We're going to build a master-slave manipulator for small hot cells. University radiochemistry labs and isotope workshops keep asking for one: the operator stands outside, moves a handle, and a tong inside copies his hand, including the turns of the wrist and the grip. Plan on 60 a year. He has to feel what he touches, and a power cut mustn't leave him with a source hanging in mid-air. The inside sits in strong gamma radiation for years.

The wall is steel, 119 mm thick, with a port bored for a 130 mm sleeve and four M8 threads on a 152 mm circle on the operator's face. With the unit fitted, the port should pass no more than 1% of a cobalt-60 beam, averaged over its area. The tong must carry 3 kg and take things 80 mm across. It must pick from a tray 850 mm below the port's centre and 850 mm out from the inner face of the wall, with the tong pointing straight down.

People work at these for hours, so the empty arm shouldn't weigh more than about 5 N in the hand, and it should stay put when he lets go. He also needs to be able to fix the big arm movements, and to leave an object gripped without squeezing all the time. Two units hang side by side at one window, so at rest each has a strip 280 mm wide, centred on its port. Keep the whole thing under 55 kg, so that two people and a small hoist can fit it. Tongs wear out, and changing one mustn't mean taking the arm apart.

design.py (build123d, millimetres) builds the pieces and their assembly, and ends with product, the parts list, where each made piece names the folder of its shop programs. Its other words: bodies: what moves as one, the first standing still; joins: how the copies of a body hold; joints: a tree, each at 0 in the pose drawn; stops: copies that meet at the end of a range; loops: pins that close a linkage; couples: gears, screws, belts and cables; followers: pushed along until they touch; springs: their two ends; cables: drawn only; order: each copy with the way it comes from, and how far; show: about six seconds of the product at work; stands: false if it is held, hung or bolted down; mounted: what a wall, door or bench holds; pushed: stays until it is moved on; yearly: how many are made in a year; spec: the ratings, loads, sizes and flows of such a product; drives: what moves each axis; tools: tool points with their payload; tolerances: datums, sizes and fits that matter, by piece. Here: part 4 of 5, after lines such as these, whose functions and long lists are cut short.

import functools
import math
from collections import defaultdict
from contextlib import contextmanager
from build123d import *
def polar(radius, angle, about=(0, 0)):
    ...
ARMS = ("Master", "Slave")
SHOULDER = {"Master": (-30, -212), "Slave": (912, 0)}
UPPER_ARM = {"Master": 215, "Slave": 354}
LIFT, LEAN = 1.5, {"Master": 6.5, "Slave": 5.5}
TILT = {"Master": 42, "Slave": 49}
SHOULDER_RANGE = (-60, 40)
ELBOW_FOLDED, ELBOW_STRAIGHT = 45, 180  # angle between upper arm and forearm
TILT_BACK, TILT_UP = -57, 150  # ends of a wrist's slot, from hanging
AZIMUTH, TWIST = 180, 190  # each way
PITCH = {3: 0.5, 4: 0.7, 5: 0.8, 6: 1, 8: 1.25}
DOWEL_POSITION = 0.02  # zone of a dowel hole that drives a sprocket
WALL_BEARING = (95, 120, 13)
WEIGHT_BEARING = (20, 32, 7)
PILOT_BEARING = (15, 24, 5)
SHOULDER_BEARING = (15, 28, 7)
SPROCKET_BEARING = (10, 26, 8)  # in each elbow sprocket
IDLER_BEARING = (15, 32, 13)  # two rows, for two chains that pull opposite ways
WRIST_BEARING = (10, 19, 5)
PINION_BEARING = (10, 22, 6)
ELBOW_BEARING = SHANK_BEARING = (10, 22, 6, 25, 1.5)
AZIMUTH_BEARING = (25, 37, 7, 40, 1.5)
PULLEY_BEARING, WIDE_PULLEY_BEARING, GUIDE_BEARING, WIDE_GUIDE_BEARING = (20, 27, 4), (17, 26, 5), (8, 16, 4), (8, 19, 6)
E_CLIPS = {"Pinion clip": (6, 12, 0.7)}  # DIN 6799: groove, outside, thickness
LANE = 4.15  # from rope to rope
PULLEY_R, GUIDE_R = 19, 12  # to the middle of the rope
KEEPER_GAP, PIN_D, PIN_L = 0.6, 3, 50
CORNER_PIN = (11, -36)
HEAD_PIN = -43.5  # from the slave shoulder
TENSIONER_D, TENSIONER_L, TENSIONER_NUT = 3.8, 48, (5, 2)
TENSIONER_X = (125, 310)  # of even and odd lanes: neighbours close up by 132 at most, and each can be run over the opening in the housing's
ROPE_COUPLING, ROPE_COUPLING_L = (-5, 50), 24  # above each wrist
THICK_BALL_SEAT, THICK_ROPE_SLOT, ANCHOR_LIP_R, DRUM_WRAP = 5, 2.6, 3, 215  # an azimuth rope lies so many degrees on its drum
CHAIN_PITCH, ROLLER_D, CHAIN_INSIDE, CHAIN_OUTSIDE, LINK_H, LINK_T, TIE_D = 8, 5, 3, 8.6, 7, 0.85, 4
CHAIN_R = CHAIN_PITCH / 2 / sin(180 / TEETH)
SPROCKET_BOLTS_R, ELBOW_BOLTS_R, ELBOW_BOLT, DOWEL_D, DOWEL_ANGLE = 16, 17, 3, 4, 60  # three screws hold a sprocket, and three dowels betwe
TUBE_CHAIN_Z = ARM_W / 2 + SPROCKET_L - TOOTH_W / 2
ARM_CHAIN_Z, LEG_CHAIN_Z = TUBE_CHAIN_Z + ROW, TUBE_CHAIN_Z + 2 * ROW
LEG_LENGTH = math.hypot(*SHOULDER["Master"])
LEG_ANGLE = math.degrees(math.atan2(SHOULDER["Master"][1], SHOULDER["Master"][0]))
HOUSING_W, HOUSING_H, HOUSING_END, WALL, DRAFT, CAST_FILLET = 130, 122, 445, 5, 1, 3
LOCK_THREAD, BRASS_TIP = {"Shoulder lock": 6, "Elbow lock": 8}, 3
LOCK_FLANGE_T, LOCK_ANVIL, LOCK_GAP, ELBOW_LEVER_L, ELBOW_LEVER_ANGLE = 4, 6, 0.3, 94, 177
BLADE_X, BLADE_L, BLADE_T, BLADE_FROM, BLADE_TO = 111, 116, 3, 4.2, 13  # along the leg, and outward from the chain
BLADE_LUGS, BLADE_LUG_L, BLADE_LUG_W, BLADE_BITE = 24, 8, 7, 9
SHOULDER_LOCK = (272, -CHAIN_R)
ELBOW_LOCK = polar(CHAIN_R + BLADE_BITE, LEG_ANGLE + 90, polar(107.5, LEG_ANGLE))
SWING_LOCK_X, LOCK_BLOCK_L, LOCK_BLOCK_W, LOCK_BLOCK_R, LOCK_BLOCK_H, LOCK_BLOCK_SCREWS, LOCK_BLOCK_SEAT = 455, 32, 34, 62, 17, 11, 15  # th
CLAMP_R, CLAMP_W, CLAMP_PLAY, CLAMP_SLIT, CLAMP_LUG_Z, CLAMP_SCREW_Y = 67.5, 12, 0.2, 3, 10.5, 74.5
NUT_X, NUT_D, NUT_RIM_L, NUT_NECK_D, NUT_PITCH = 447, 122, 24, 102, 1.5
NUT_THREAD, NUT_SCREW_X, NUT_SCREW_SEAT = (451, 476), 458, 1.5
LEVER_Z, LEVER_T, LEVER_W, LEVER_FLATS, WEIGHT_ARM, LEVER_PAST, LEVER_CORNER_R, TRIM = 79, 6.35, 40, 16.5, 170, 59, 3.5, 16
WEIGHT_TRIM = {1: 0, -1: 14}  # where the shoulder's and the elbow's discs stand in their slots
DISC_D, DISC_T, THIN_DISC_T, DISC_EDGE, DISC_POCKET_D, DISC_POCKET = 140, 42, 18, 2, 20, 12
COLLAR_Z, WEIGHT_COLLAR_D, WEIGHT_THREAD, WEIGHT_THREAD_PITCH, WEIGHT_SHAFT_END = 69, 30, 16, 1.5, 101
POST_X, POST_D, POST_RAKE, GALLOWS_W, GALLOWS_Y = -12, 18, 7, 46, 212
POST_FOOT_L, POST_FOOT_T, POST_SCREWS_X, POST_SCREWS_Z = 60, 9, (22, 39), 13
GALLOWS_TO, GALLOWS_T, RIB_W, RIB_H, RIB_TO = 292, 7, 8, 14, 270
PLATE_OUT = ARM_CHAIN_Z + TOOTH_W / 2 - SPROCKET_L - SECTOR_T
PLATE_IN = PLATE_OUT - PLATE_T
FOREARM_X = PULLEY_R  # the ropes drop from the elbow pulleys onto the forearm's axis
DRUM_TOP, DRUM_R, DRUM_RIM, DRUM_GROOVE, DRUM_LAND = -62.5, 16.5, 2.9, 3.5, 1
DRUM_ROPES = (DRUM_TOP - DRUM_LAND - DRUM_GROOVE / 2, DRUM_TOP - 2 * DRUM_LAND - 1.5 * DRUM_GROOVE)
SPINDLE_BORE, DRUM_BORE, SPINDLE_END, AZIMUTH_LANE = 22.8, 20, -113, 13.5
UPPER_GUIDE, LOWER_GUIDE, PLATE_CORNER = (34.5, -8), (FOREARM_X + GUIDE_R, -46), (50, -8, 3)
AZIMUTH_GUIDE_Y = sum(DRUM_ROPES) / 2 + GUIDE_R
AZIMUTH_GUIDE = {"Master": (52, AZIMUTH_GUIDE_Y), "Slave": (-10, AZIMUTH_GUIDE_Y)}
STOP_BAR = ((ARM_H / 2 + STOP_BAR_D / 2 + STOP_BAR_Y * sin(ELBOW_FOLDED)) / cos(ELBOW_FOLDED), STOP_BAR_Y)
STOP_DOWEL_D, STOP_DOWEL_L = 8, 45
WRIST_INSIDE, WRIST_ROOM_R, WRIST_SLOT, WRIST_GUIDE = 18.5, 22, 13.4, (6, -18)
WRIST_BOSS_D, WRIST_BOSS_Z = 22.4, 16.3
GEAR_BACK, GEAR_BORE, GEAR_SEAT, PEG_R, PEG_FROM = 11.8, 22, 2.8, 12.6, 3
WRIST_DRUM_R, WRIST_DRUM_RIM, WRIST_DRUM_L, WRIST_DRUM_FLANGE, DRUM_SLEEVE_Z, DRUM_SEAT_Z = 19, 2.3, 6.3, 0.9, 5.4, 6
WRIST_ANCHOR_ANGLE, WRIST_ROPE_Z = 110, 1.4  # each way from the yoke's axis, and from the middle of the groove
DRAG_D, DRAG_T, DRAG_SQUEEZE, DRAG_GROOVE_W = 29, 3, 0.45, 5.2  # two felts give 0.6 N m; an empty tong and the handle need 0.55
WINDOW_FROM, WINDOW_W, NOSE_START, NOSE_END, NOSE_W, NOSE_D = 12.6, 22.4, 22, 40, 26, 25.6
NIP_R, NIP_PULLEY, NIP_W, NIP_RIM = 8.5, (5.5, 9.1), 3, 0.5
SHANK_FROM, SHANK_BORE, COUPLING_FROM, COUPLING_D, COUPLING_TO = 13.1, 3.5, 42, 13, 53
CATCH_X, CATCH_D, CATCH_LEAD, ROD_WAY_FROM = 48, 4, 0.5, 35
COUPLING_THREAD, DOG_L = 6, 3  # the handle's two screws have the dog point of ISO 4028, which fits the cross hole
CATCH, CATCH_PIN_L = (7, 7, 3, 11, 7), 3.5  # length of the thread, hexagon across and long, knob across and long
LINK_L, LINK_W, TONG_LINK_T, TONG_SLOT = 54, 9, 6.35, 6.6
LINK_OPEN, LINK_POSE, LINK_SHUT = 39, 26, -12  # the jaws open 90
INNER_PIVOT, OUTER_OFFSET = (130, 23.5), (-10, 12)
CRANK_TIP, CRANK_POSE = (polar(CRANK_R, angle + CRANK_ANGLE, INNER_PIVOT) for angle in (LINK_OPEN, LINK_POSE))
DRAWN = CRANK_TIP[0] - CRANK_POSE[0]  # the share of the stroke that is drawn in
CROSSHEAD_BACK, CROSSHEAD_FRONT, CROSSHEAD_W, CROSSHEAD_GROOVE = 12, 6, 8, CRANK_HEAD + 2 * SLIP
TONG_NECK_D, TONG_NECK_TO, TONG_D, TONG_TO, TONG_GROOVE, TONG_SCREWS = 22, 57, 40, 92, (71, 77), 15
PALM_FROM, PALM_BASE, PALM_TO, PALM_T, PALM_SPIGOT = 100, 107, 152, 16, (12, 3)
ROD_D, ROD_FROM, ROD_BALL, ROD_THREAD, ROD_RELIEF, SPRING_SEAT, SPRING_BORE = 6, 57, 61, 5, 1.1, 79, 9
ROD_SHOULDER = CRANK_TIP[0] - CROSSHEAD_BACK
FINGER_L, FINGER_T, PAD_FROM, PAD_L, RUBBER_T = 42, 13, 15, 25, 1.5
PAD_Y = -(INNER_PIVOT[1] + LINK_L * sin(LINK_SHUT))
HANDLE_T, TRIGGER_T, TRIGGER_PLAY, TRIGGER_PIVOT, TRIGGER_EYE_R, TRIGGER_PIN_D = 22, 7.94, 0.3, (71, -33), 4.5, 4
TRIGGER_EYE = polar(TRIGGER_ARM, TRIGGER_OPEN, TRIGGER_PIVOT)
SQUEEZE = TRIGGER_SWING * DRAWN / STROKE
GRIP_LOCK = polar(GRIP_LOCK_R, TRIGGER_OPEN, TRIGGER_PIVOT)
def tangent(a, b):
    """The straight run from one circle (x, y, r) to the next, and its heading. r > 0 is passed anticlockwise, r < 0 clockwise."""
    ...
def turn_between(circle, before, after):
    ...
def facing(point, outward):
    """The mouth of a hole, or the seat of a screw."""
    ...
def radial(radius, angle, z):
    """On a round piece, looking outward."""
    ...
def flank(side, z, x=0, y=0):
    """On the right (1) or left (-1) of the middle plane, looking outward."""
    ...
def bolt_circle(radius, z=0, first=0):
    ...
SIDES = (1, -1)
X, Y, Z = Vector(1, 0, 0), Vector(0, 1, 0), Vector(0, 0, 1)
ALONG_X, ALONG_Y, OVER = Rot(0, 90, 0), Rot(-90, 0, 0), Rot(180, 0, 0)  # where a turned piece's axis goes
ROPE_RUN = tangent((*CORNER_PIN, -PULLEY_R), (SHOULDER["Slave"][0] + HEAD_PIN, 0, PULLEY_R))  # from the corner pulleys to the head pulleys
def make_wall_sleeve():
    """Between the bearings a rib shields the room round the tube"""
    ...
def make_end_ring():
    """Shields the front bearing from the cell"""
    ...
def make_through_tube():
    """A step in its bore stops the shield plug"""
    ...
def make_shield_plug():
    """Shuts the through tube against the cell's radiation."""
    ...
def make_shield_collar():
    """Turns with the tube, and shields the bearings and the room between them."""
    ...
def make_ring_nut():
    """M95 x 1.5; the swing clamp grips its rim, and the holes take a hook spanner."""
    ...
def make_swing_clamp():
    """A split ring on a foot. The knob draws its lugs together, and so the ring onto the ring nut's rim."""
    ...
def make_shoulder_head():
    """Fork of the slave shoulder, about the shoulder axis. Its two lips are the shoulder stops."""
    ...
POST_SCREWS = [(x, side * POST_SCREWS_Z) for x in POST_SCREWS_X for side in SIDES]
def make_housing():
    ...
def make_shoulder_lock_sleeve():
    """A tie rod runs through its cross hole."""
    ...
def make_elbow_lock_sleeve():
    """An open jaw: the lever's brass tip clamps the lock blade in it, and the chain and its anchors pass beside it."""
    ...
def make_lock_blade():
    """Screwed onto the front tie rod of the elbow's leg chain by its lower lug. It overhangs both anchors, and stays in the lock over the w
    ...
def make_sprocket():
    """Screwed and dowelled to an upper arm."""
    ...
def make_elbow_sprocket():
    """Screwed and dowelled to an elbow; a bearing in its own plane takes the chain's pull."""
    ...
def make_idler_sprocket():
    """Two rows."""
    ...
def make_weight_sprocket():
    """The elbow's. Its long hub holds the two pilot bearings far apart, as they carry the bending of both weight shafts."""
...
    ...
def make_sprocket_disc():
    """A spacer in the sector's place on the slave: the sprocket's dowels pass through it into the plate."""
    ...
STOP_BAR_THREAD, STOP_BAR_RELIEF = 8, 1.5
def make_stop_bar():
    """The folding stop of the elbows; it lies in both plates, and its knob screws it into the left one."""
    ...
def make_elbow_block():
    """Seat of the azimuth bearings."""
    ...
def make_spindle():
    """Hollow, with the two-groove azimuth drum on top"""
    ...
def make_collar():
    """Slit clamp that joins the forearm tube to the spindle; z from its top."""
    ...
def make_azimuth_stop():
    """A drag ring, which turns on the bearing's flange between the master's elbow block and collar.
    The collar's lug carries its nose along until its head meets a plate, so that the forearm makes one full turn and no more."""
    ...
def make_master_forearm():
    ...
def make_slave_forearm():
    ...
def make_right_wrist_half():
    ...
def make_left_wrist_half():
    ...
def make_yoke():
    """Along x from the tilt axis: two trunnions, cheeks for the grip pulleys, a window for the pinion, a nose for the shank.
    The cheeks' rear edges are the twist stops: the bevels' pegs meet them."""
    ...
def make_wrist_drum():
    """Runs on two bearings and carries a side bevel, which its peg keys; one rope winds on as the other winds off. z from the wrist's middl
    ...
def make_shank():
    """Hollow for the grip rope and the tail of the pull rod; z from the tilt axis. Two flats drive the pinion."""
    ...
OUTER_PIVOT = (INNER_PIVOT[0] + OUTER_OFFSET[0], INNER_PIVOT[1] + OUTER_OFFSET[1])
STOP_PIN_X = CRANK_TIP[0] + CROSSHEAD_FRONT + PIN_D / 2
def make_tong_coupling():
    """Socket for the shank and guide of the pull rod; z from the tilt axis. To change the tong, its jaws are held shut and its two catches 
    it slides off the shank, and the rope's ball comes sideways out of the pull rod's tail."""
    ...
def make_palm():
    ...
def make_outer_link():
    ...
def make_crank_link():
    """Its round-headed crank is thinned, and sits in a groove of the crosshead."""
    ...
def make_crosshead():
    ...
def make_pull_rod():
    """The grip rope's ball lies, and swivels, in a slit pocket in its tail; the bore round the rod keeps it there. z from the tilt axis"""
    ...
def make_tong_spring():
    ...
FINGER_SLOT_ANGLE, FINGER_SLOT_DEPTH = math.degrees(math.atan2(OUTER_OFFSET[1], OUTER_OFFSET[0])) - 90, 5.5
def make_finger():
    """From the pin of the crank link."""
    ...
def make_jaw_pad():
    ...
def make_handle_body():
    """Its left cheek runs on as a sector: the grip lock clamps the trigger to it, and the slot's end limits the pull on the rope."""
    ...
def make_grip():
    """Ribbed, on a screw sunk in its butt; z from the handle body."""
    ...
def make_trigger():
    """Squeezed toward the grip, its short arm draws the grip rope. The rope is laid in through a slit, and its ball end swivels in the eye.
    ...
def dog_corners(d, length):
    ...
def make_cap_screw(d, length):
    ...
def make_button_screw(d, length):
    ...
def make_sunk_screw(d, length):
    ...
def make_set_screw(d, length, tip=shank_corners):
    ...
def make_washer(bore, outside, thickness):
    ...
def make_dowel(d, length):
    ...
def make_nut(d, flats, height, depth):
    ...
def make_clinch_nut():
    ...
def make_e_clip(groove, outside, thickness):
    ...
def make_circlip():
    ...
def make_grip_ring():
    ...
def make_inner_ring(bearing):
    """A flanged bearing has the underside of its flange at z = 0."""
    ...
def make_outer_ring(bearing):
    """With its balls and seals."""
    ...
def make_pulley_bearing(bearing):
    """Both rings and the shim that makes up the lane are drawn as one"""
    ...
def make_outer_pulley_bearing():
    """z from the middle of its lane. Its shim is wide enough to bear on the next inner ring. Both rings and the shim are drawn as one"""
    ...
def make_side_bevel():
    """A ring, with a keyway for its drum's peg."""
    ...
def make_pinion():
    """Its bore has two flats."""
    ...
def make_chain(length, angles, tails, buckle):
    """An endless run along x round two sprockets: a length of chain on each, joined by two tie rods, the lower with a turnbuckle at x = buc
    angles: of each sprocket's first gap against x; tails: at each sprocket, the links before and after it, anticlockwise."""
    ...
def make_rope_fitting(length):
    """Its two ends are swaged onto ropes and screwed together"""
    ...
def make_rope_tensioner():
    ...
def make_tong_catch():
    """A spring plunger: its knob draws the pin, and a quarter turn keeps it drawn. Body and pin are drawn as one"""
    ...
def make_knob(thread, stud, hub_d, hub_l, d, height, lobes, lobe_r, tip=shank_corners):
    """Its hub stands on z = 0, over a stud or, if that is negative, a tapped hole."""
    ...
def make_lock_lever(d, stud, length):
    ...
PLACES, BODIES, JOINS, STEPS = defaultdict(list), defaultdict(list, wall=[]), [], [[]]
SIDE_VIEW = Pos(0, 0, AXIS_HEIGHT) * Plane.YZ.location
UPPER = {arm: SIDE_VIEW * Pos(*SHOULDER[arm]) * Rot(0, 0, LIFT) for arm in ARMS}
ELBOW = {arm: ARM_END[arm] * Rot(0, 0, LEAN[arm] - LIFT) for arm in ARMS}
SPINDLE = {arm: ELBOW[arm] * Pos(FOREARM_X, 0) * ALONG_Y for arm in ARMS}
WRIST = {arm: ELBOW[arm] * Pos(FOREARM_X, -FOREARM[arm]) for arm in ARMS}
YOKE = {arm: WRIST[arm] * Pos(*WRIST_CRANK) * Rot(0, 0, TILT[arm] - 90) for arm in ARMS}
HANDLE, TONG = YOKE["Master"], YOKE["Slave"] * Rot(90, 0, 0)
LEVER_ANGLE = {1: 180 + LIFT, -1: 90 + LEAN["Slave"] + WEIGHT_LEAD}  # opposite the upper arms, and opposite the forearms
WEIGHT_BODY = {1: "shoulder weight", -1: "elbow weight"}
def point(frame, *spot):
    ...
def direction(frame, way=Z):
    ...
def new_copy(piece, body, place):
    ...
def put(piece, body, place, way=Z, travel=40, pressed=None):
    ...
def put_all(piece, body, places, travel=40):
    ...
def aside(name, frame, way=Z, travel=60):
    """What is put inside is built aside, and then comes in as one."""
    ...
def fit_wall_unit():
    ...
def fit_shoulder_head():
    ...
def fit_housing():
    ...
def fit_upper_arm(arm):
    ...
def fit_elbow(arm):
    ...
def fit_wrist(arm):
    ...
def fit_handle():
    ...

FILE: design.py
def fit_tong():
    axis = YOKE["Slave"] * ALONG_X
    with aside("tong", TONG, X):
        palm = put("Palm", "tong", TONG)
        with aside("tong linkage", TONG, X):
            put("Crosshead", "crosshead", TONG * Pos(CRANK_POSE[0], 0))
            for side, word in JAWS:
                put("Crank link", f"{word} crank link", JAW[side] * Pos(*INNER_PIVOT) * Rot(0, 0, LINK_POSE))
        put("Dowel 3x16", "tong", TONG * Pos(STOP_PIN_X, 0, -PALM_T / 2), pressed=palm)
        for side, word in JAWS:
            put("Outer link", f"{word} outer link", JAW[side] * Pos(*OUTER_PIVOT) * Rot(0, 0, LINK_POSE), X)
            for pivot in (INNER_PIVOT, OUTER_PIVOT):
                put("Dowel 3x16", "tong", JAW[side] * Pos(*pivot, -PALM_T / 2), pressed=palm)
            knuckle = JAW[side] * Pos(*KNUCKLE)
            finger = put("Finger", f"{word} finger", knuckle, Vector(*polar(1, FINGER_SLOT_ANGLE)))
            for spot in ((0, 0), OUTER_OFFSET):
                put("Dowel 3x12", f"{word} finger", knuckle * Pos(*spot, -6), pressed=finger)
            JOINS.append([put("Jaw pad", f"{word} finger", knuckle * Pos(PAD_FROM + PAD_L / 2 - 0.5, PAD_Y + RUBBER_T) * Rot(90, 0, 0), travel=15), finger, "glue"])
        put("Pull rod", "crosshead", axis * Pos(0, 0, -DRAWN), -Z, 45)
        put("Tong spring", "tong", axis * Pos(0, 0, SPRING_SEAT), -Z, 70)
        for side in SIDES:
            put("Tong post", "tong", axis * Pos(side * TONG_SCREWS, 0, TONG_TO), -Z)
        put("Tong coupling", "tong", axis, -Z, 50)
        put_all("Cap screw M3x50", "tong", [axis * flank(-1, -TONG_NECK_TO, side * TONG_SCREWS) for side in SIDES], 70)
    put_all("Tong catch", "tong", [axis * radial(COUPLING_D / 2 + 0.5 + CATCH[0], angle, CATCH_X) for angle in (0, 180)])


def fit_weights():
    put("Gallows post", "swing", SIDE_VIEW, Y)
    put_all("Cap screw M6x20", "swing", [SIDE_VIEW * facing((x, HOUSING_H / 2 + POST_FOOT_T, z), Y) for x, z in POST_SCREWS])
    with aside("gallows", SIDE_VIEW, Y):
        put("Block weight", "swing", SIDE_VIEW)
        put("Gallows arm", "swing", SIDE_VIEW, Y)
        put_all("Countersunk screw M5x16", "swing", [SIDE_VIEW * facing((x, GALLOWS_Y + GALLOWS_T, z), Y) for x, z in BLOCK_SCREWS])
    put_all("Countersunk screw M6x20", "swing", [SIDE_VIEW * facing((x, GALLOWS_Y + GALLOWS_T, z), Y) for x, z in GALLOWS_SCREWS])
    for side, body in WEIGHT_BODY.items():
        arm = SIDE_VIEW * Rot(0, 0, LEVER_ANGLE[side])
        face = side * LEVER_Z + (side > 0) * LEVER_T  # the discs' grooves both look to the right
        disc = arm * Pos(WEIGHT_ARM + WEIGHT_TRIM[side], 0, face)
        with aside(body, arm, Z * side):
            put("Disc weight", body, disc)
            put("Weight lever", body, arm * Pos(0, 0, face - LEVER_T))
            pocket = disc * Pos(0, 0, DISC_POCKET - DISC_T) * OVER
            if side > 0:
                put("Thin disc weight", body, disc)
                put("Washer M8", body, pocket)
                put("Cap screw M8x40", body, pocket * Pos(0, 0, WASHERS["Washer M8"][2]), travel=60)
            else:
                put("Button screw M8x40", body, disc, travel=50)
                put("Nut M8", body, pocket)
        put("Washer M16", body, arm * flank(side, LEVER_Z + LEVER_T))
        put("Cap nut M16", body, arm * flank(side, LEVER_Z + LEVER_T + WASHERS["Washer M16"][2]))


WASHERS = {"Washer M6": (6.4, 12, 1.6), "Washer M8": (8.4, 16, 1.6), "Washer M16": (17, 30, 3), "Washer M5 large": (5.3, 15, 1.2),
           **{f"Shim 10x13x{t}": (10.1, 12.9, t) for t in (0.3, 0.8, 1.9)}, "Felt washer": (WRIST_BOSS_D + 0.2, DRAG_D, DRAG_T)}
COUPLING_STUD, SWING_STUD, SHOULDER_STUD, ELBOW_STUD, GRIP_STUD = 10, 20, 50, 25, 15
KNOBS = {  # thread, stud, hub diameter and length, head diameter and height, lobes and their hollows' radius
    "Swing lock knob": (6, SWING_STUD, 12, 24, 30, 10, 6, 5),
    "Tube knob": (8, 25, 18, 1, 24, 8, 16, 1.2),
    "Shoulder lock knob": (6, SHOULDER_STUD, 15, 6, 33, 11, 6, 6),
    "Index knob": (6, 20, 16, 20, 46, 16, 7, 7),
    "Stop bar knob": (5, -STOP_BAR_THREAD - 2, 12, 1, 20, 15, 18, 0.8),
    "Grip lock knob": (5, GRIP_STUD, 14, 4, 30, 8, 6, 5),
    "Coupling screw": (COUPLING_THREAD, COUPLING_STUD, 7, 1, 10, 4, 12, 0.6),
}
SWING_LOCK = SIDE_VIEW * flank(1, CLAMP_LUG_Z + LOCK_GAP, SWING_LOCK_X, CLAMP_SCREW_Y)
SHOULDER_LOCK_SCREW = SIDE_VIEW * flank(1, TUBE_CHAIN_Z + TIE_D / 2 + LOCK_GAP + SHOULDER_STUD, *SHOULDER_LOCK)
ELBOW_LOCK_SCREW = SIDE_VIEW * Pos(*ELBOW_LOCK) * Rot(0, 0, ELBOW_LEVER_ANGLE) * flank(-1, LEG_CHAIN_Z + BLADE_T / 2 + LOCK_GAP + ELBOW_STUD)
JAWS = ((1, "right"), (-1, "left"))
JAW = {1: TONG, -1: TONG * OVER}
KNUCKLE = polar(LINK_L, LINK_POSE, INNER_PIVOT)
TRIGGER = HANDLE * Pos(*TRIGGER_PIVOT) * Rot(0, 0, -SQUEEZE) * Pos(*TRIGGER_PIVOT).inverse()
GRIP_LOCK_SCREW = TRIGGER * flank(-1, HANDLE_T / 2 + LOCK_GAP, *GRIP_LOCK)

# Chains: body, first sprocket's frame, length, the sprockets' angles against the chain, links beyond each sprocket, place of the turnbuckle.
# Every run has links for its whole travel, and 11 mm more before a tie rod would reach the teeth. Drawn at rest: their links do not travel
LEG = SIDE_VIEW * Rot(0, 0, LEG_ANGLE)
CHAINS = {
    "Shoulder leg chain": ("swing", LEG * Pos(0, 0, LEG_CHAIN_Z), LEG_LENGTH, (LEVER_ANGLE[1] - LEG_ANGLE, LIFT - LEG_ANGLE), ((6, 6), (5, 6)), 100),
    "Shoulder tube chain": ("swing", SIDE_VIEW * Pos(0, 0, TUBE_CHAIN_Z), SHOULDER["Slave"][0], (LEVER_ANGLE[1], LIFT), ((6, 6), (6, 6)), 140),
    "Master elbow chain": ("master upper arm", UPPER["Master"] * Pos(0, 0, -ARM_CHAIN_Z), UPPER_ARM["Master"], (0, LEAN["Master"] - LIFT), ((7, 5), (9, 9)), 62),
    "Elbow leg chain": ("swing", LEG * Pos(0, 0, -LEG_CHAIN_Z), LEG_LENGTH, (LEVER_ANGLE[-1] - LEG_ANGLE, LIFT - LEG_ANGLE), ((9, 8), (9, 8)), 100),
    "Elbow tube chain": ("swing", SIDE_VIEW * Pos(0, 0, -TUBE_CHAIN_Z), SHOULDER["Slave"][0], (LEVER_ANGLE[-1], LIFT), ((9, 8), (9, 8)), 140),
    "Slave elbow chain": ("slave upper arm", UPPER["Slave"] * Pos(0, 0, -ARM_CHAIN_Z), UPPER_ARM["Slave"], (0, LEAN["Slave"] - LIFT), ((7, 6), (9, 9)), 205),
}


# ---- Ropes. A route is a row of stations: frame, circle (x, y, r), z, and the bodies that carry the rope to it and from it.
# All pass under the master's elbow and shoulder pulleys and over the slave's, so that what one arm winds up the other pays out.

def in_side_view(frame, circle):
    spot = (SIDE_VIEW.inverse() * frame * Pos(*circle[:2])).position
    return spot.X, spot.Y, circle[2]


def rope_through(stations, ends=None):
    """Points of a rope; ends: its headings at the anchors, where it begins and ends on a drum."""
    circles = [in_side_view(frame, circle) for frame, circle, *_ in stations]
    headings = [tangent(a, b)[2] for a, b in zip(circles, circles[1:])]
    first, last = ends or (headings[0], headings[-1])
    headings = [first, *headings, last]
    points = []
    for circle, (_, _, z, *bodies), before, after in zip(circles, stations, headings, headings[1:]):
        turn = turn_between(circle, before, after) if circle[2] else 0
        count = math.ceil(abs(turn) / 60)
        for k in range(count + 1):
            heading = before + turn * k / max(count, 1)
            points.append([bodies[-1] if 2 * k > count else bodies[0], point(SIDE_VIEW, *polar(circle[2], heading - 90, circle), z), direction(SIDE_VIEW, (*polar(1, heading), 0))])
    return points


def tensioner(lane):
    """On the long run between the corner pulleys and the head pulleys; z along the rope."""
    start, _, heading = ROPE_RUN
    return SIDE_VIEW * Pos(*start, lane * LANE) * Rot(0, 0, heading) * Pos(TENSIONER_X[lane % 2], 0) * ALONG_X


def elbow_to_elbow(lane):
    z = lane * LANE
    return [(ELBOW["Master"], (*UPPER_GUIDE, GUIDE_R), z, "master elbow"), (ELBOW["Master"], (0, 0, -PULLEY_R), z, "master elbow", "master upper arm"),
            (UPPER["Master"], (0, 0, -PULLEY_R), z, "master upper arm", "swing"), (SIDE_VIEW, (*CORNER_PIN, -PULLEY_R), z, "swing"),
            *[(tensioner(lane) * Pos(0, 0, along), (0, 0, 0), z, "swing") for along in (0, TENSIONER_L)],
            (SIDE_VIEW, (SHOULDER["Slave"][0] + HEAD_PIN, 0, PULLEY_R), z, "swing"), (UPPER["Slave"], (0, 0, -PULLEY_R), z, "swing", "slave upper arm"),
            (ELBOW["Slave"], (0, 0, -PULLEY_R), z, "slave upper arm", "slave elbow")]


def wrist_to_wrist(lane, z):
    return [(WRIST["Master"], (*WRIST_GUIDE, -GUIDE_R), z, "master forearm"), (ELBOW["Master"], (*LOWER_GUIDE, -GUIDE_R), lane * LANE, "master elbow"),
            *elbow_to_elbow(lane), (WRIST["Slave"], (*WRIST_GUIDE, GUIDE_R), z, "slave forearm")]


def anchored(points, drum):
    """Its two ends are fast to the master's and the slave's drum."""
    return [["master " + drum, *points[0][1:]], *points[1:-1], ["slave " + drum, *points[-1][1:]]]


def wrist_rope(lane):
    side, outer = (1 if lane > 0 else -1), abs(lane) - 1
    way, yokes = (1 if outer else -1), [LEAN[arm] + TILT[arm] - 90 for arm in ARMS]
    drum, z = (0, 0, way * WRIST_DRUM_R), side * (GEAR_BACK + WRIST_DRUM_L / 2 + way * WRIST_ROPE_Z)
    points = rope_through([(YOKE["Master"], drum, z, "master forearm"), *wrist_to_wrist(lane, side * WRIST_LANES[outer]), (YOKE["Slave"], drum, z, "slave forearm")],
                          (yokes[0] + way * (90 - WRIST_ANCHOR_ANGLE), yokes[1] + way * (90 + WRIST_ANCHOR_ANGLE)))
    return anchored(points, dict(JAWS)[side] + " bevel")


def grip_rope():
    """Thick from coupling to coupling. Through each wrist runs a supple 7x49 tail, whose ball end passes the shank's bore. Drawn as one rope"""
    x, y = ROPE_COUPLING
    master, slave = ([(WRIST[arm], (x, y + along, 0), 0, f"{arm.lower()} forearm") for along in (0, ROPE_COUPLING_L)] for arm in ARMS)
    master_yoke, slave_yoke = ([(YOKE[arm], (along, 0, 0), 0, f"{arm.lower()} yoke") for along in (NOSE_START, NIP_PULLEY[0])] for arm in ARMS)
    master_guide, *between, slave_guide = wrist_to_wrist(0, 0)
    return rope_through([(TRIGGER, (*TRIGGER_EYE, 0), 0, "trigger"), *master_yoke, master_guide, *master, *between, *slave[::-1], slave_guide, *slave_yoke[::-1],
                         (YOKE["Slave"], (ROD_BALL - DRAWN, 0, 0), 0, "crosshead")])


def azimuth_rope(side):
    """It reaches the master's drum from ahead and the slave's from behind, so that both turn alike."""
    z, guide_bottom = side * AZIMUTH_LANE, AZIMUTH_GUIDE_Y - GUIDE_R
    ends = [(ELBOW[arm], (FOREARM_X, guide_bottom, 0), z, f"{arm.lower()} elbow") for arm in ARMS]
    guides = [(ELBOW[arm], (*AZIMUTH_GUIDE[arm], GUIDE_R), z, f"{arm.lower()} elbow") for arm in ARMS]
    wraps = {}
    for arm, way in zip(ARMS, SIDES):
        angles, level = [-90 * side - side * way * DRUM_WRAP * k / 4 for k in range(5)], DRUM_ROPES[side != way]
        wraps[arm] = [[f"{arm.lower()} elbow", point(SPINDLE[arm], *polar(DRUM_R, a), level), direction(SPINDLE[arm], (*polar(side, a + 90), 0))] for a in angles]
    return anchored(wraps["Master"][::-1] + rope_through([ends[0], guides[0], *elbow_to_elbow(3 * side), guides[1], ends[1]])[1:-1] + wraps["Slave"], "forearm")


def fit_chains_and_ropes():
    for name, (body, place, *_) in CHAINS.items():
        STEPS[-1].append({"put": [new_copy(name, body, place)], "in_place": "threaded"})
    for lane in range(-3, 4):
        put("Rope tensioner", "swing", tensioner(lane), [-Z * 120, -Y * 120] if lane % 2 else -Y, 120)


fit_wall_unit()
fit_shoulder_head()
fit_housing()
for each in ARMS:
    fit_upper_arm(each)
    fit_elbow(each)
    fit_wrist(each)
fit_handle()
fit_tong()
fit_chains_and_ropes()
fit_weights()


def copies(piece, shape):
    return [place * shape for place in PLACES[piece]]


# ==== The product

ALUMINIUM, HARD_ALUMINIUM, STAINLESS, SHEET_STAINLESS, STEEL = "aluminium 6061-T6", "aluminium 7075-T6", "stainless steel 303", "stainless steel 304", "mild steel S235"
HARD_STAINLESS = "stainless steel 420"
RED, WHITE, GREY = "#a0111a paint", "#eceff2 paint", "#b4b4b0 paint"
MADE = {
    ("aluminium A356", RED): ["Housing"],
    (ALUMINIUM, RED): ["Dust ring"],
    (STEEL, RED): ["Gallows post", "Gallows arm"],
    (STEEL, WHITE): ["Block weight", "Disc weight", "Thin disc weight"],
    (SHEET_STAINLESS, "stainless steel"): ["Wall sleeve", "Wall bearing spacer", "Through tube", "Shield collar", "End ring", "Weight lever", "Index sector", "Index shoe", "Sprocket disc", "Chain guard"],
    (STAINLESS, "stainless steel"): ["Sprocket", "Elbow sprocket", "Idler sprocket", "Weight sprocket", "Shoulder weight shaft", "Elbow weight shaft", "Shaft cap", "Elbow cap",
                                     "Shank", "Pull rod", "Shoulder lock sleeve", "Elbow lock sleeve", "Lock blade", "Short weight sprocket", "Shoulder cap"],
    (HARD_STAINLESS, "stainless steel"): ["Master shoulder shaft", "Slave shoulder shaft", "Elbow pin", "Corner pin", "Head pin", "Guide pin", "Wrist guide pin", "Stop bar"],
    (ALUMINIUM, "aluminium"): ["Ring nut", "Swing clamp", "Shoulder head", "Bearing cover", "Shoulder hub", "Bank sleeve", "Outer joint pulley", "Joint pulley", "Guide pulley",
                               "Azimuth pulley", "Master upper arm", "Slave upper arm", "Master right plate", "Master left plate", "Slave right plate", "Slave left plate", "Elbow block",
                               "Handle body", "Trigger", "Shoulder bank sleeve", "Foot end spacer", *[name for name in SPACERS if name not in ("Tong post", "Wall bearing spacer")]],
    (ALUMINIUM, "polished aluminium"): ["Master forearm", "Slave forearm", "Collar"],
    (HARD_ALUMINIUM, "aluminium"): ["Spindle", "Azimuth stop", "Yoke", "Wrist drum"],
    (ALUMINIUM, GREY): ["Right wrist half", "Left wrist half"],
    (HARD_ALUMINIUM, "black anodised"): ["Tong coupling", "Palm", "Crank link", "Outer link", "Finger"],
    ("phosphor bronze", "bronze"): ["Yoke pulley", "Crosshead"],
    ("brass C360", "brass"): ["Tong post"],
    ("acetal (POM)", "black plastic"): ["Grip"],
    ("rubber EPDM", "black rubber"): ["Jaw pad"],
    (SHEET_STAINLESS, "steel"): ["Tong spring"],
    (STAINLESS, "steel"): ["Shield plug"],
}
# Screws are A2-70. All but the hand screws go in with medium thread locker, as do the pull rod, the tie rods, the lock blade, the tong's catches and the stop bar's knob.
STANDARDS = {"Cap screw": "ISO4762", "Button screw": "ISO7380", "Countersunk screw": "ISO10642", "Set screw": "ISO4026", "Dowel": "ISO2338", "Nut": "ISO4032",
             "Clinch nut": "CLINCH"}
BEARINGS = {"Wall bearing": "stainless thin-section ball bearing 61819-2RS, 95x120x13", "Weight bearing": "BEARING 6804", "Pilot bearing": "BEARING 6802",
            "Shoulder bearing": "BEARING 6902", "Sprocket bearing": "BEARING 6000", "Wrist bearing": "BEARING 6800", "Pinion bearing": "BEARING 6900",
            "Idler bearing": "stainless double-row angular contact ball bearing 3002, 15x32x13", "Azimuth bearing": "stainless flanged ball bearing F6805, 25x37x7",
            **dict.fromkeys(("Elbow bearing", "Shank bearing"), "stainless flanged ball bearing F6900, 10x22x6")}


def thread(male, d, start, end, pitch=None):
    return {"male": male, "d": d, "pitch": pitch or PITCH[d], "from": list(start), "to": list(end)}


def bought(name, finish="stainless steel", material=SHEET_STAINLESS, **more):
    return {"bought": name, "finish": finish, "material": material, **more}


def knob(piece, name, finish):
    d, stud = KNOBS[piece][:2]
    return bought(name, finish, "bakelite" if "plastic" in finish else SHEET_STAINLESS, threads=[thread(stud > 0, d, (0, 0, 0), (0, 0, -stud))])


PIECES = {name: {"folder": name.lower().replace(" ", "_"), "material": material, "finish": finish} for (material, finish), names in MADE.items() for name in names}
PIECES.update({name: bought(f"{STANDARDS[kind]} {size}") for name in PLACES for kind, _, size in [name.rpartition(" ")] if kind in STANDARDS})
PIECES.update({f"{kind} {part} ring": bought(name) for kind, name in BEARINGS.items() for part in ("inner", "outer")})
PIECES.update({name: bought("roller chain 05B-1, 8 mm pitch, 5.5 kN, with M4 tie rods and turnbuckle", "blackened steel", "alloy steel 42CrMo4")
               for name in CHAINS})  # each is made up from stock chain, anchors, rod, turnbuckle and lock nuts; drawn as one
PIECES.update({name: bought("stainless shim ring " + name.split()[1]) for name in WASHERS if name.startswith("Shim")})  # thick ones are packs, chosen to take out the play
PIECES.update({
    **{f"Washer M{d}": bought(f"ISO7089 M{d}") for d in (6, 8, 16)},
    "Washer M5 large": bought("large washer ISO 7093, M5"),
    "Felt washer": bought("felt washer 22.6x29x3", "grey felt", "felt"),
    **{clip: bought(f"DIN6799 {sizes[0]}") for clip, sizes in E_CLIPS.items()},
    "Circlip": bought("stainless circlip for bores DIN 472, 22x1", material="stainless spring steel 301", flexible=True),
    "Grip ring": bought("stainless grip ring, a retaining clip for a 10 shaft without groove, 1.2 thick", material="stainless spring steel 301"),
    "Cap nut M16": bought("hexagon cap nut DIN 917, M16x1.5", threads=[thread(False, WEIGHT_THREAD, (0, 0, 0), (0, 0, 16), WEIGHT_THREAD_PITCH)]),
    "Joint pulley bearing": bought("stainless ball bearing 6704ZZ, 20x27x4, with a shim ring 0.15"),
    "Outer joint pulley bearing": bought("stainless ball bearing 6803ZZ, 17x26x5, with a shim ring 0.15, 22 across"),
    "Guide pulley bearing": bought("stainless ball bearing 688, open, 8x16x4, with a shim ring 0.15"),
    "Azimuth pulley bearing": bought("stainless ball bearing 698ZZ, 8x19x6, with a shim ring 0.15"),
    "Drum peg": bought("hardened stainless dowel pin ISO 8734, 3x12", material=HARD_STAINLESS),
    "Stop dowel": bought("hardened stainless dowel pin ISO 8734, 8x45", material=HARD_STAINLESS),
    # Stock gear and pinion, which their supplier bores, faces and broaches to size, hardens and laps
    "Side bevel": bought("stainless bevel gear, hardened to 50 HRC, module 1, 40 teeth, bore 22 H7 with keyway", material=HARD_STAINLESS),
    "Pinion": bought("stainless bevel pinion, hardened to 50 HRC, module 1, 20 teeth, bore 8 H7 with two flats", material=HARD_STAINLESS),
    "Rope tensioner": bought("stainless swaged turnbuckle M2.5 with lock nuts, for wire rope to 1.6 mm"),
    "Rope coupling": bought("stainless swaged screw coupling M2.5, for wire rope to 1.6 mm"),
    "Swing lock knob": knob("Swing lock knob", "star knob screw M6x20, 30 across, on a neck 24 long", "black plastic"),
    "Tube knob": knob("Tube knob", "knurled knob screw M8x25", "black plastic"),
    "Shoulder lock knob": knob("Shoulder lock knob", "stainless star knob screw M6x50, flat brass tip", "stainless steel"),
    "Index knob": knob("Index knob", "lobed knob screw M6x20, 46 across", "#3a3a3c plastic"),
    "Stop bar knob": knob("Stop bar knob", "knurled knob M5", "#6f8793 plastic"),
    "Grip lock knob": knob("Grip lock knob", "star knob screw M5x15 with steel collar", "black plastic"),
    **{piece: bought(name, threads=[thread(True, COUPLING_THREAD, (0, 0, 0), (0, 0, DOG_L - COUPLING_STUD))])
       for piece, name in (("Coupling screw", "knurled thumb screw M6x10 with dog point"), ("Dog point set screw", "socket set screw with dog point ISO 4028, M6x10"))},
    "Tong catch": bought("miniature indexing plunger M6, pin 4, with rest position", "blackened steel", threads=[thread(True, 6, (0, 0, 0), (0, 0, -CATCH[0]))]),
    "Elbow lock lever": bought("stainless clamping lever M8x25, flat brass tip", threads=[thread(True, LOCK_THREAD["Elbow lock"], (0, 0, 0), (0, 0, BRASS_TIP - ELBOW_STUD))]),
})

PIECES["Through tube"]["threads"] = [thread(True, WALL_BEARING[0], (0, 0, NUT_THREAD[0]), (0, 0, NUT_THREAD[1]), NUT_PITCH)]
PIECES["Ring nut"]["threads"] = [thread(False, WALL_BEARING[0], (0, 0, NUT_X), (0, 0, NUT_THREAD[1] - 1), NUT_PITCH)]
PIECES["Stop bar"]["threads"] = [thread(True, 5, (0, 0, -PLATE_OUT + 0.2), (0, 0, -PLATE_IN - STOP_BAR_RELIEF))]
PIECES["Master left plate"]["threads"] = [thread(False, 5, (*STOP_BAR, -PLATE_OUT), (*STOP_BAR, -PLATE_IN))]
PIECES["Lock blade"]["threads"] = [thread(False, TIE_D, (BLADE_LUGS - BLADE_LUG_L / 2, 0, 0), (BLADE_LUGS + BLADE_LUG_L / 2, 0, 0))]
PIECES["Elbow leg chain"]["threads"] = [thread(True, TIE_D, *[(BLADE_X + side * (BLADE_LUGS + BLADE_LUG_L / 2 + 1), CHAIN_R, 0) for side in SIDES])]
PIECES["Pull rod"]["threads"] = [thread(True, 3, (0, 0, ROD_SHOULDER + ROD_RELIEF), (0, 0, ROD_SHOULDER + ROD_THREAD))]
PIECES["Crosshead"]["threads"] = [thread(False, 3, (-CROSSHEAD_BACK, 0, 0), (ROD_THREAD + 1 - CROSSHEAD_BACK, 0, 0))]


def joint(name, on, moves, frame, kind="hinge", **more):
    """About, or along, the frame's z."""
    return {"name": name, "type": kind, "on": on, "moves": moves, "at": point(frame, 0, 0, 0), "axis": direction(frame), **more}


def lock_joint(name, on, frame, pitch, travel=LOCK_GAP):
    return joint(name, on, name, frame * OVER, "screw", pitch=pitch, range=[0, 360 * travel / pitch])


TILT_RANGE = [TILT_BACK - TILT["Master"], TILT_UP - TILT["Slave"]]


def arm_joints(arm):
    """The master's joints bear the plain names; the slave's follow them."""
    a, hand = arm.lower(), "handle" if arm == "Master" else "tong"
    lead = "" if arm == "Master" else "slave "
    bend = 90 + LEAN["Master"] - LIFT
    ranges = {"shoulder": list(SHOULDER_RANGE), "elbow": [ELBOW_FOLDED - bend, ELBOW_STRAIGHT - bend], "azimuth": [-AZIMUTH, AZIMUTH], "tilt": TILT_RANGE, "twist": [-TWIST, TWIST]}
    chain = [("shoulder", "swing", f"{a} upper arm", UPPER[arm]), ("elbow", f"{a} upper arm", f"{a} elbow", ELBOW[arm]), ("azimuth", f"{a} elbow", f"{a} forearm", SPINDLE[arm]),
             ("tilt", f"{a} forearm", f"{a} yoke", YOKE[arm]), ("twist", f"{a} yoke", hand, YOKE[arm] * ALONG_X)]
    # "hand": the weights balance swing, shoulder and elbow to a few newtons, and each has a lock. An empty tong is held by the drag of the master's two felts and of the ropes
    return [*[joint(lead + name, on, moves, frame, range=ranges[name], **({} if lead else {"holds_by": ["Felt washer-1", "Right wrist half-1"] if name == "tilt" else "hand"})) for name, on, moves, frame in chain],
            joint(f"{a} idler", f"{a} upper arm", f"{a} idler", UPPER[arm]),
            *[joint(f"{a} {word} bevel", f"{a} yoke", f"{a} {word} bevel", YOKE[arm]) for _, word in JAWS]]


def jaw_joints(side, word):
    crank, outer = f"{word} crank link", f"{word} outer link"
    return [joint(crank, "tong", crank, JAW[side] * Pos(*INNER_PIVOT)), joint(outer, "tong", outer, JAW[side] * Pos(*OUTER_PIVOT)),
            joint(f"{word} finger", crank, f"{word} finger", JAW[side] * Pos(*KNUCKLE))]


def jaw_loops(side, word):
    frame = JAW[side]
    return [{"between": [f"{word} outer link", f"{word} finger"], "at": point(frame, *polar(LINK_L, LINK_POSE, OUTER_PIVOT), 0), "axis": direction(frame)},
            {"between": ["crosshead", f"{word} crank link"], "type": "slot", "at": point(frame, *CRANK_POSE, 0), "axis": direction(frame), "along": direction(frame, Y)}]


def chain_couple(follows, drive, wheels, chain):
    return {"follows": follows, "drive": drive, "between": wheels, "belt": chain + "-1"}


def rope_couple(follows, drive, ratio=1):
    return {"follows": follows, "drive": drive, "ratio": ratio, "cable": True}


def gear_couple(follows, drive, ratio, *gears):
    return {"follows": follows, "drive": drive, "ratio": ratio, "between": list(gears)}


def dowel_pattern(seat, thickness):
    """Tolerances of the three dowel holes in an elbow's drive, which are reamed in one set-up on the mill. seat: z of the face that is screwed down."""
    holes = [point(spot, 0, 0, thickness / 2) for spot in bolt_circle(ELBOW_BOLTS_R, seat, DOWEL_ANGLE)]
    return {"general": "ISO 2768-mK", "datums": [point(Rot(0, 0, DOWEL_ANGLE / 2), ELBOW_BOLTS_R, 0, seat), *holes[:2]],
            "features": [{"at": hole, "size": "H7", "position": DOWEL_POSITION} for hole in holes]}


PAYLOAD = 3  # kg
FINGERTIP = point(TONG, KNUCKLE[0] + FINGER_L - 10, 0, 0)

if __name__ == "__main__":
    assembly = Compound(children=[
        *copies("Wall sleeve", make_wall_sleeve()),  # Wall sleeve
        *copies("Wall bearing spacer", make_spacer("Wall bearing spacer")),  # Wall bearing spacer
        *copies("Through tube", make_through_tube()),  # Through tube
        *copies("Shield plug", make_shield_plug()),  # Shield plug
        *copies("Shield collar", make_shield_collar()),  # Shield collar
        *copies("End ring", make_end_ring()),  # End ring
        *copies("Ring nut", make_ring_nut()),  # Ring nut
        *copies("Swing clamp", make_swing_clamp()),  # Swing clamp
        *copies("Shoulder head", make_shoulder_head()),  # Shoulder head
        *copies("Bank sleeve", make_bank_sleeve()),  # Bank sleeve
        *copies("Outer joint pulley", make_outer_joint_pulley()),  # Outer joint pulley
        *copies("Joint pulley", make_joint_pulley()),  # Joint pulley
        *copies("Head pin", make_head_pin()),  # Head pin
        *copies("Housing", make_housing()),  # Housing
        *copies("Weight sprocket", make_weight_sprocket()),  # Weight sprocket
        *copies("Short weight sprocket", make_short_weight_sprocket()),  # Short weight sprocket
        *copies("Pilot spacer", make_spacer("Pilot spacer")),  # Pilot spacer
        *copies("Bearing cover", make_bearing_cover()),  # Bearing cover
        *copies("Elbow weight shaft", make_elbow_weight_shaft()),  # Elbow weight shaft
        *copies("Shoulder weight shaft", make_shoulder_weight_shaft()),  # Shoulder weight shaft
        *copies("Corner pin", make_corner_pin()),  # Corner pin
        *copies("Shoulder lock sleeve", make_shoulder_lock_sleeve()),  # Shoulder lock sleeve
        *copies("Elbow lock sleeve", make_elbow_lock_sleeve()),  # Elbow lock sleeve
        *copies("Lock blade", make_lock_blade()),  # Lock blade
        *copies("Master upper arm", make_master_upper_arm()),  # Master upper arm
        *copies("Shoulder hub", make_shoulder_hub()),  # Shoulder hub
        *copies("Hanger sleeve", make_spacer("Hanger sleeve")),  # Hanger sleeve
        *copies("Sprocket", make_sprocket()),  # Sprocket
        *copies("Shoulder bank sleeve", make_shoulder_bank_sleeve()),  # Shoulder bank sleeve
        *copies("Master idler spacer", make_spacer("Master idler spacer")),  # Master idler spacer
        *copies("Idler sprocket", make_idler_sprocket()),  # Idler sprocket
        *copies("Master shoulder shaft", make_master_shoulder_shaft()),  # Master shoulder shaft
        *copies("Foot spacer", make_spacer("Foot spacer")),  # Foot spacer
        *copies("Dust ring", make_dust_ring()),  # Dust ring
        *copies("Foot end spacer", make_foot_end_spacer()),  # Foot end spacer
        *copies("Shaft cap", make_shaft_cap()),  # Shaft cap
        *copies("Master left plate", make_master_left_plate()),  # Master left plate
        *copies("Guide pin", make_guide_pin()),  # Guide pin
        *copies("Azimuth guide spacer", make_spacer("Azimuth guide spacer")),  # Azimuth guide spacer
        *copies("Lower guide spacer", make_spacer("Lower guide spacer")),  # Lower guide spacer
        *copies("Upper guide spacer", make_spacer("Upper guide spacer")),  # Upper guide spacer
        *copies("Guide pulley", make_guide_pulley()),  # Guide pulley
        *copies("Azimuth pulley", make_azimuth_pulley()),  # Azimuth pulley
        *copies("Middle guide spacer", make_spacer("Middle guide spacer")),  # Middle guide spacer
        *copies("Elbow block", make_elbow_block()),  # Elbow block
        *copies("Azimuth spacer", make_spacer("Azimuth spacer")),  # Azimuth spacer
        *copies("Spindle", make_spindle()),  # Spindle
        *copies("Collar", make_collar()),  # Collar
        *copies("Azimuth stop", make_azimuth_stop()),  # Azimuth stop
        *copies("Master right plate", make_master_right_plate()),  # Master right plate
        *copies("Index sector", make_index_sector()),  # Index sector
        *copies("Elbow sprocket", make_elbow_sprocket()),  # Elbow sprocket
        *copies("Index shoe", make_index_shoe()),  # Index shoe
        *copies("Stop bar", make_stop_bar()),  # Stop bar
        *copies("Elbow pin", make_elbow_pin()),  # Elbow pin
        *copies("Elbow cap", make_elbow_cap()),  # Elbow cap
        *copies("Master forearm", make_master_forearm()),  # Master forearm
        *copies("Left wrist half", make_left_wrist_half()),  # Left wrist half
        *copies("Wrist guide pin", make_wrist_guide_pin()),  # Wrist guide pin
        *copies("Wrist guide spacer", make_spacer("Wrist guide spacer")),  # Wrist guide spacer
        *copies("Yoke", make_yoke()),  # Yoke
        *copies("Shank spacer", make_spacer("Shank spacer")),  # Shank spacer
        *copies("Shank", make_shank()),  # Shank
        *copies("Yoke pulley", make_yoke_pulley()),  # Yoke pulley
        *copies("Wrist drum", make_wrist_drum()),  # Wrist drum
        *copies("Right wrist half", make_right_wrist_half()),  # Right wrist half
        *copies("Slave upper arm", make_slave_upper_arm()),  # Slave upper arm
        *copies("Chain guard", make_chain_guard()),  # Chain guard
        *copies("Slave idler spacer", make_spacer("Slave idler spacer")),  # Slave idler spacer
        *copies("Slave shoulder shaft", make_slave_shoulder_shaft()),  # Slave shoulder shaft
        *copies("Long head spacer", make_spacer("Long head spacer")),  # Long head spacer
        *copies("Short head spacer", make_spacer("Short head spacer")),  # Short head spacer
        *copies("Shoulder cap", make_shoulder_cap()),  # Shoulder cap
        *copies("Slave left plate", make_slave_left_plate()),  # Slave left plate
        *copies("Sprocket disc", make_sprocket_disc()),  # Sprocket disc
        *copies("Slave right plate", make_slave_right_plate()),  # Slave right plate
        *copies("Slave forearm", make_slave_forearm()),  # Slave forearm
        *copies("Handle body", make_handle_body()),  # Handle body
        *copies("Trigger", make_trigger()),  # Trigger
        *copies("Grip", make_grip()),  # Grip
        *copies("Palm", make_palm()),  # Palm
        *copies("Crosshead", make_crosshead()),  # Crosshead
        *copies("Crank link", make_crank_link()),  # Crank link
        *copies("Outer link", make_outer_link()),  # Outer link
        *copies("Finger", make_finger()),  # Finger
        *copies("Jaw pad", make_jaw_pad()),  # Jaw pad
        *copies("Pull rod", make_pull_rod()),  # Pull rod
        *copies("Tong spring", make_tong_spring()),  # Tong spring
        *copies("Tong post", make_spacer("Tong post")),  # Tong post
        *copies("Tong coupling", make_tong_coupling()),  # Tong coupling
        *copies("Gallows post", make_gallows_post()),  # Gallows post
        *copies("Block weight", make_block_weight()),  # Block weight
        *copies("Gallows arm", make_gallows_arm()),  # Gallows arm
        *copies("Disc weight", make_disc_weight()),  # Disc weight
        *copies("Weight lever", make_weight_lever()),  # Weight lever
        *copies("Thin disc weight", make_thin_disc_weight()),  # Thin disc weight
        *copies("Wall bearing inner ring", make_inner_ring(WALL_BEARING)),  # Wall bearing inner ring
        *copies("Wall bearing outer ring", make_outer_ring(WALL_BEARING)),  # Wall bearing outer ring
        *copies("Countersunk screw M3x10", make_sunk_screw(3, 10)),  # Countersunk screw M3x10
        *copies("Set screw M6x12", make_set_screw(6, 12)),  # Set screw M6x12
        *copies("Cap screw M5x25", make_cap_screw(5, 25)),  # Cap screw M5x25
        *copies("Swing lock knob", make_knob(*KNOBS["Swing lock knob"])),  # Swing lock knob
        *copies("Joint pulley bearing", make_pulley_bearing(PULLEY_BEARING)),  # Joint pulley bearing
        *copies("Outer joint pulley bearing", make_outer_pulley_bearing()),  # Outer joint pulley bearing
        *copies("Grip ring", make_grip_ring()),  # Grip ring
        *copies("Countersunk screw M4x12", make_sunk_screw(4, 12)),  # Countersunk screw M4x12
        *copies("Pilot bearing inner ring", make_inner_ring(PILOT_BEARING)),  # Pilot bearing inner ring
        *copies("Pilot bearing outer ring", make_outer_ring(PILOT_BEARING)),  # Pilot bearing outer ring
        *copies("Weight bearing inner ring", make_inner_ring(WEIGHT_BEARING)),  # Weight bearing inner ring
        *copies("Weight bearing outer ring", make_outer_ring(WEIGHT_BEARING)),  # Weight bearing outer ring
        *copies("Set screw M6x8", make_set_screw(6, 8)),  # Set screw M6x8
        *copies("Washer M5 large", make_washer(*WASHERS["Washer M5 large"])),  # Washer M5 large
        *copies("Button screw M5x10", make_button_screw(5, 10)),  # Button screw M5x10
        *copies("Tube knob", make_knob(*KNOBS["Tube knob"])),  # Tube knob
        *copies("Shoulder lock knob", make_knob(*KNOBS["Shoulder lock knob"])),  # Shoulder lock knob
        *copies("Elbow lock lever", make_lock_lever(LOCK_THREAD["Elbow lock"], ELBOW_STUD, ELBOW_LEVER_L)),  # Elbow lock lever
        *copies("Cap screw M3x10", make_cap_screw(3, 10)),  # Cap screw M3x10
        *copies("Stop dowel", make_dowel(STOP_DOWEL_D, STOP_DOWEL_L)),  # Stop dowel
        *copies("Countersunk screw M4x30", make_sunk_screw(4, 30)),  # Countersunk screw M4x30
        *copies("Dowel 4x28", make_dowel(4, 28)),  # Dowel 4x28
        *copies("Dowel 4x10", make_dowel(4, 10)),  # Dowel 4x10
        *copies("Dowel 4x14", make_dowel(4, 14)),  # Dowel 4x14
        *copies("Dowel 3x50", make_dowel(3, 50)),  # Dowel 3x50
        *copies("Dowel 5x50", make_dowel(5, 50)),  # Dowel 5x50
        *copies("Countersunk screw M3x8", make_sunk_screw(3, 8)),  # Countersunk screw M3x8
        *copies("Countersunk screw M3x12", make_sunk_screw(3, 12)),  # Countersunk screw M3x12
        *copies("Elbow bearing inner ring", make_inner_ring(ELBOW_BEARING)),  # Elbow bearing inner ring
        *copies("Elbow bearing outer ring", make_outer_ring(ELBOW_BEARING)),  # Elbow bearing outer ring
        *copies("Sprocket bearing inner ring", make_inner_ring(SPROCKET_BEARING)),  # Sprocket bearing inner ring
        *copies("Sprocket bearing outer ring", make_outer_ring(SPROCKET_BEARING)),  # Sprocket bearing outer ring
        *copies("Idler bearing inner ring", make_inner_ring(IDLER_BEARING)),  # Idler bearing inner ring
        *copies("Idler bearing outer ring", make_outer_ring(IDLER_BEARING)),  # Idler bearing outer ring
        *copies("Shoulder bearing inner ring", make_inner_ring(SHOULDER_BEARING)),  # Shoulder bearing inner ring
        *copies("Shoulder bearing outer ring", make_outer_ring(SHOULDER_BEARING)),  # Shoulder bearing outer ring
        *copies("Countersunk screw M5x12", make_sunk_screw(5, 12)),  # Countersunk screw M5x12
        *copies("Shim 10x13x0.3", make_washer(*WASHERS["Shim 10x13x0.3"])),  # Shim 10x13x0.3
        *copies("Shim 10x13x0.8", make_washer(*WASHERS["Shim 10x13x0.8"])),  # Shim 10x13x0.8
        *copies("Shim 10x13x1.9", make_washer(*WASHERS["Shim 10x13x1.9"])),  # Shim 10x13x1.9
        *copies("Clinch nut M6", make_clinch_nut()),  # Clinch nut M6
        *copies("Guide pulley bearing", make_pulley_bearing(GUIDE_BEARING)),  # Guide pulley bearing
        *copies("Azimuth pulley bearing", make_pulley_bearing(WIDE_GUIDE_BEARING)),  # Azimuth pulley bearing
        *copies("Azimuth bearing inner ring", make_inner_ring(AZIMUTH_BEARING)),  # Azimuth bearing inner ring
        *copies("Azimuth bearing outer ring", make_outer_ring(AZIMUTH_BEARING)),  # Azimuth bearing outer ring
        *copies("Countersunk screw M4x10", make_sunk_screw(4, 10)),  # Countersunk screw M4x10
        *copies("Index knob", make_knob(*KNOBS["Index knob"])),  # Index knob
        *copies("Stop bar knob", make_knob(*KNOBS["Stop bar knob"])),  # Stop bar knob
        *copies("Cap screw M4x16", make_cap_screw(4, 16)),  # Cap screw M4x16
        *copies("Rope coupling", make_rope_fitting(ROPE_COUPLING_L)),  # Rope coupling
        *copies("Wrist bearing inner ring", make_inner_ring(WRIST_BEARING)),  # Wrist bearing inner ring
        *copies("Wrist bearing outer ring", make_outer_ring(WRIST_BEARING)),  # Wrist bearing outer ring
        *copies("Shank bearing inner ring", make_inner_ring(SHANK_BEARING)),  # Shank bearing inner ring
        *copies("Shank bearing outer ring", make_outer_ring(SHANK_BEARING)),  # Shank bearing outer ring
        *copies("Pinion bearing inner ring", make_inner_ring(PINION_BEARING)),  # Pinion bearing inner ring
        *copies("Pinion bearing outer ring", make_outer_ring(PINION_BEARING)),  # Pinion bearing outer ring
        *copies("Circlip", make_circlip()),  # Circlip
        *copies("Pinion", make_pinion()),  # Pinion
        *copies("Pinion clip", make_e_clip(*E_CLIPS["Pinion clip"])),  # Pinion clip
        *copies("Dowel 3x10", make_dowel(3, 10)),  # Dowel 3x10
        *copies("Side bevel", make_side_bevel()),  # Side bevel
        *copies("Drum peg", make_dowel(PIN_D, 12)),  # Drum peg
        *copies("Felt washer", make_washer(*WASHERS["Felt washer"])),  # Felt washer
        *copies("Cap screw M3x16", make_cap_screw(3, 16)),  # Cap screw M3x16
        *copies("Button screw M3x6", make_button_screw(3, 6)),  # Button screw M3x6
        *copies("Dowel 4x22", make_dowel(4, 22)),  # Dowel 4x22
        *copies("Washer M6", make_washer(*WASHERS["Washer M6"])),  # Washer M6
        *copies("Cap screw M6x60", make_cap_screw(6, 60)),  # Cap screw M6x60
        *copies("Grip lock knob", make_knob(*KNOBS["Grip lock knob"])),  # Grip lock knob
        *copies("Coupling screw", make_knob(*KNOBS["Coupling screw"], dog_corners)),  # Coupling screw
        *copies("Dog point set screw", make_set_screw(COUPLING_THREAD, COUPLING_STUD, dog_corners)),  # Dog point set screw
        *copies("Dowel 3x16", make_dowel(3, 16)),  # Dowel 3x16
        *copies("Dowel 3x12", make_dowel(3, 12)),  # Dowel 3x12
        *copies("Cap screw M3x50", make_cap_screw(3, 50)),  # Cap screw M3x50
        *copies("Tong catch", make_tong_catch()),  # Tong catch
        *copies("Shoulder leg chain", make_chain(*CHAINS["Shoulder leg chain"][2:])),  # Shoulder leg chain
        *copies("Shoulder tube chain", make_chain(*CHAINS["Shoulder tube chain"][2:])),  # Shoulder tube chain
        *copies("Master elbow chain", make_chain(*CHAINS["Master elbow chain"][2:])),  # Master elbow chain
        *copies("Elbow leg chain", make_chain(*CHAINS["Elbow leg chain"][2:])),  # Elbow leg chain
        *copies("Elbow tube chain", make_chain(*CHAINS["Elbow tube chain"][2:])),  # Elbow tube chain
        *copies("Slave elbow chain", make_chain(*CHAINS["Slave elbow chain"][2:])),  # Slave elbow chain
        *copies("Rope tensioner", make_rope_tensioner()),  # Rope tensioner
        *copies("Cap screw M6x20", make_cap_screw(6, 20)),  # Cap screw M6x20
        *copies("Countersunk screw M5x16", make_sunk_screw(5, 16)),  # Countersunk screw M5x16
        *copies("Countersunk screw M6x20", make_sunk_screw(6, 20)),  # Countersunk screw M6x20
        *copies("Washer M8", make_washer(*WASHERS["Washer M8"])),  # Washer M8
        *copies("Cap screw M8x40", make_cap_screw(8, 40)),  # Cap screw M8x40
        *copies("Washer M16", make_washer(*WASHERS["Washer M16"])),  # Washer M16
        *copies("Cap nut M16", make_nut(WEIGHT_THREAD, 24, 20, 16)),  # Cap nut M16
        *copies("Button screw M8x40", make_button_screw(8, 40)),  # Button screw M8x40
        *copies("Nut M8", make_nut(8, 13, 6.8, 6.8)),  # Nut M8
    ])

# A passive machine: there is no supply, motor, sensor or wire. The cables are its seven stainless ropes, with ball ends in the drums, the trigger and the pull rod.
# The wrist ropes are 7x19; the thick ones are 7x37, whose finer wires bear the small guide pulleys.
product = {
    "name": "Articulated master-slave manipulator for hot cells",
    "yearly": 60,
    "pieces": PIECES,
    "bodies": dict(BODIES),
    "joins": JOINS,
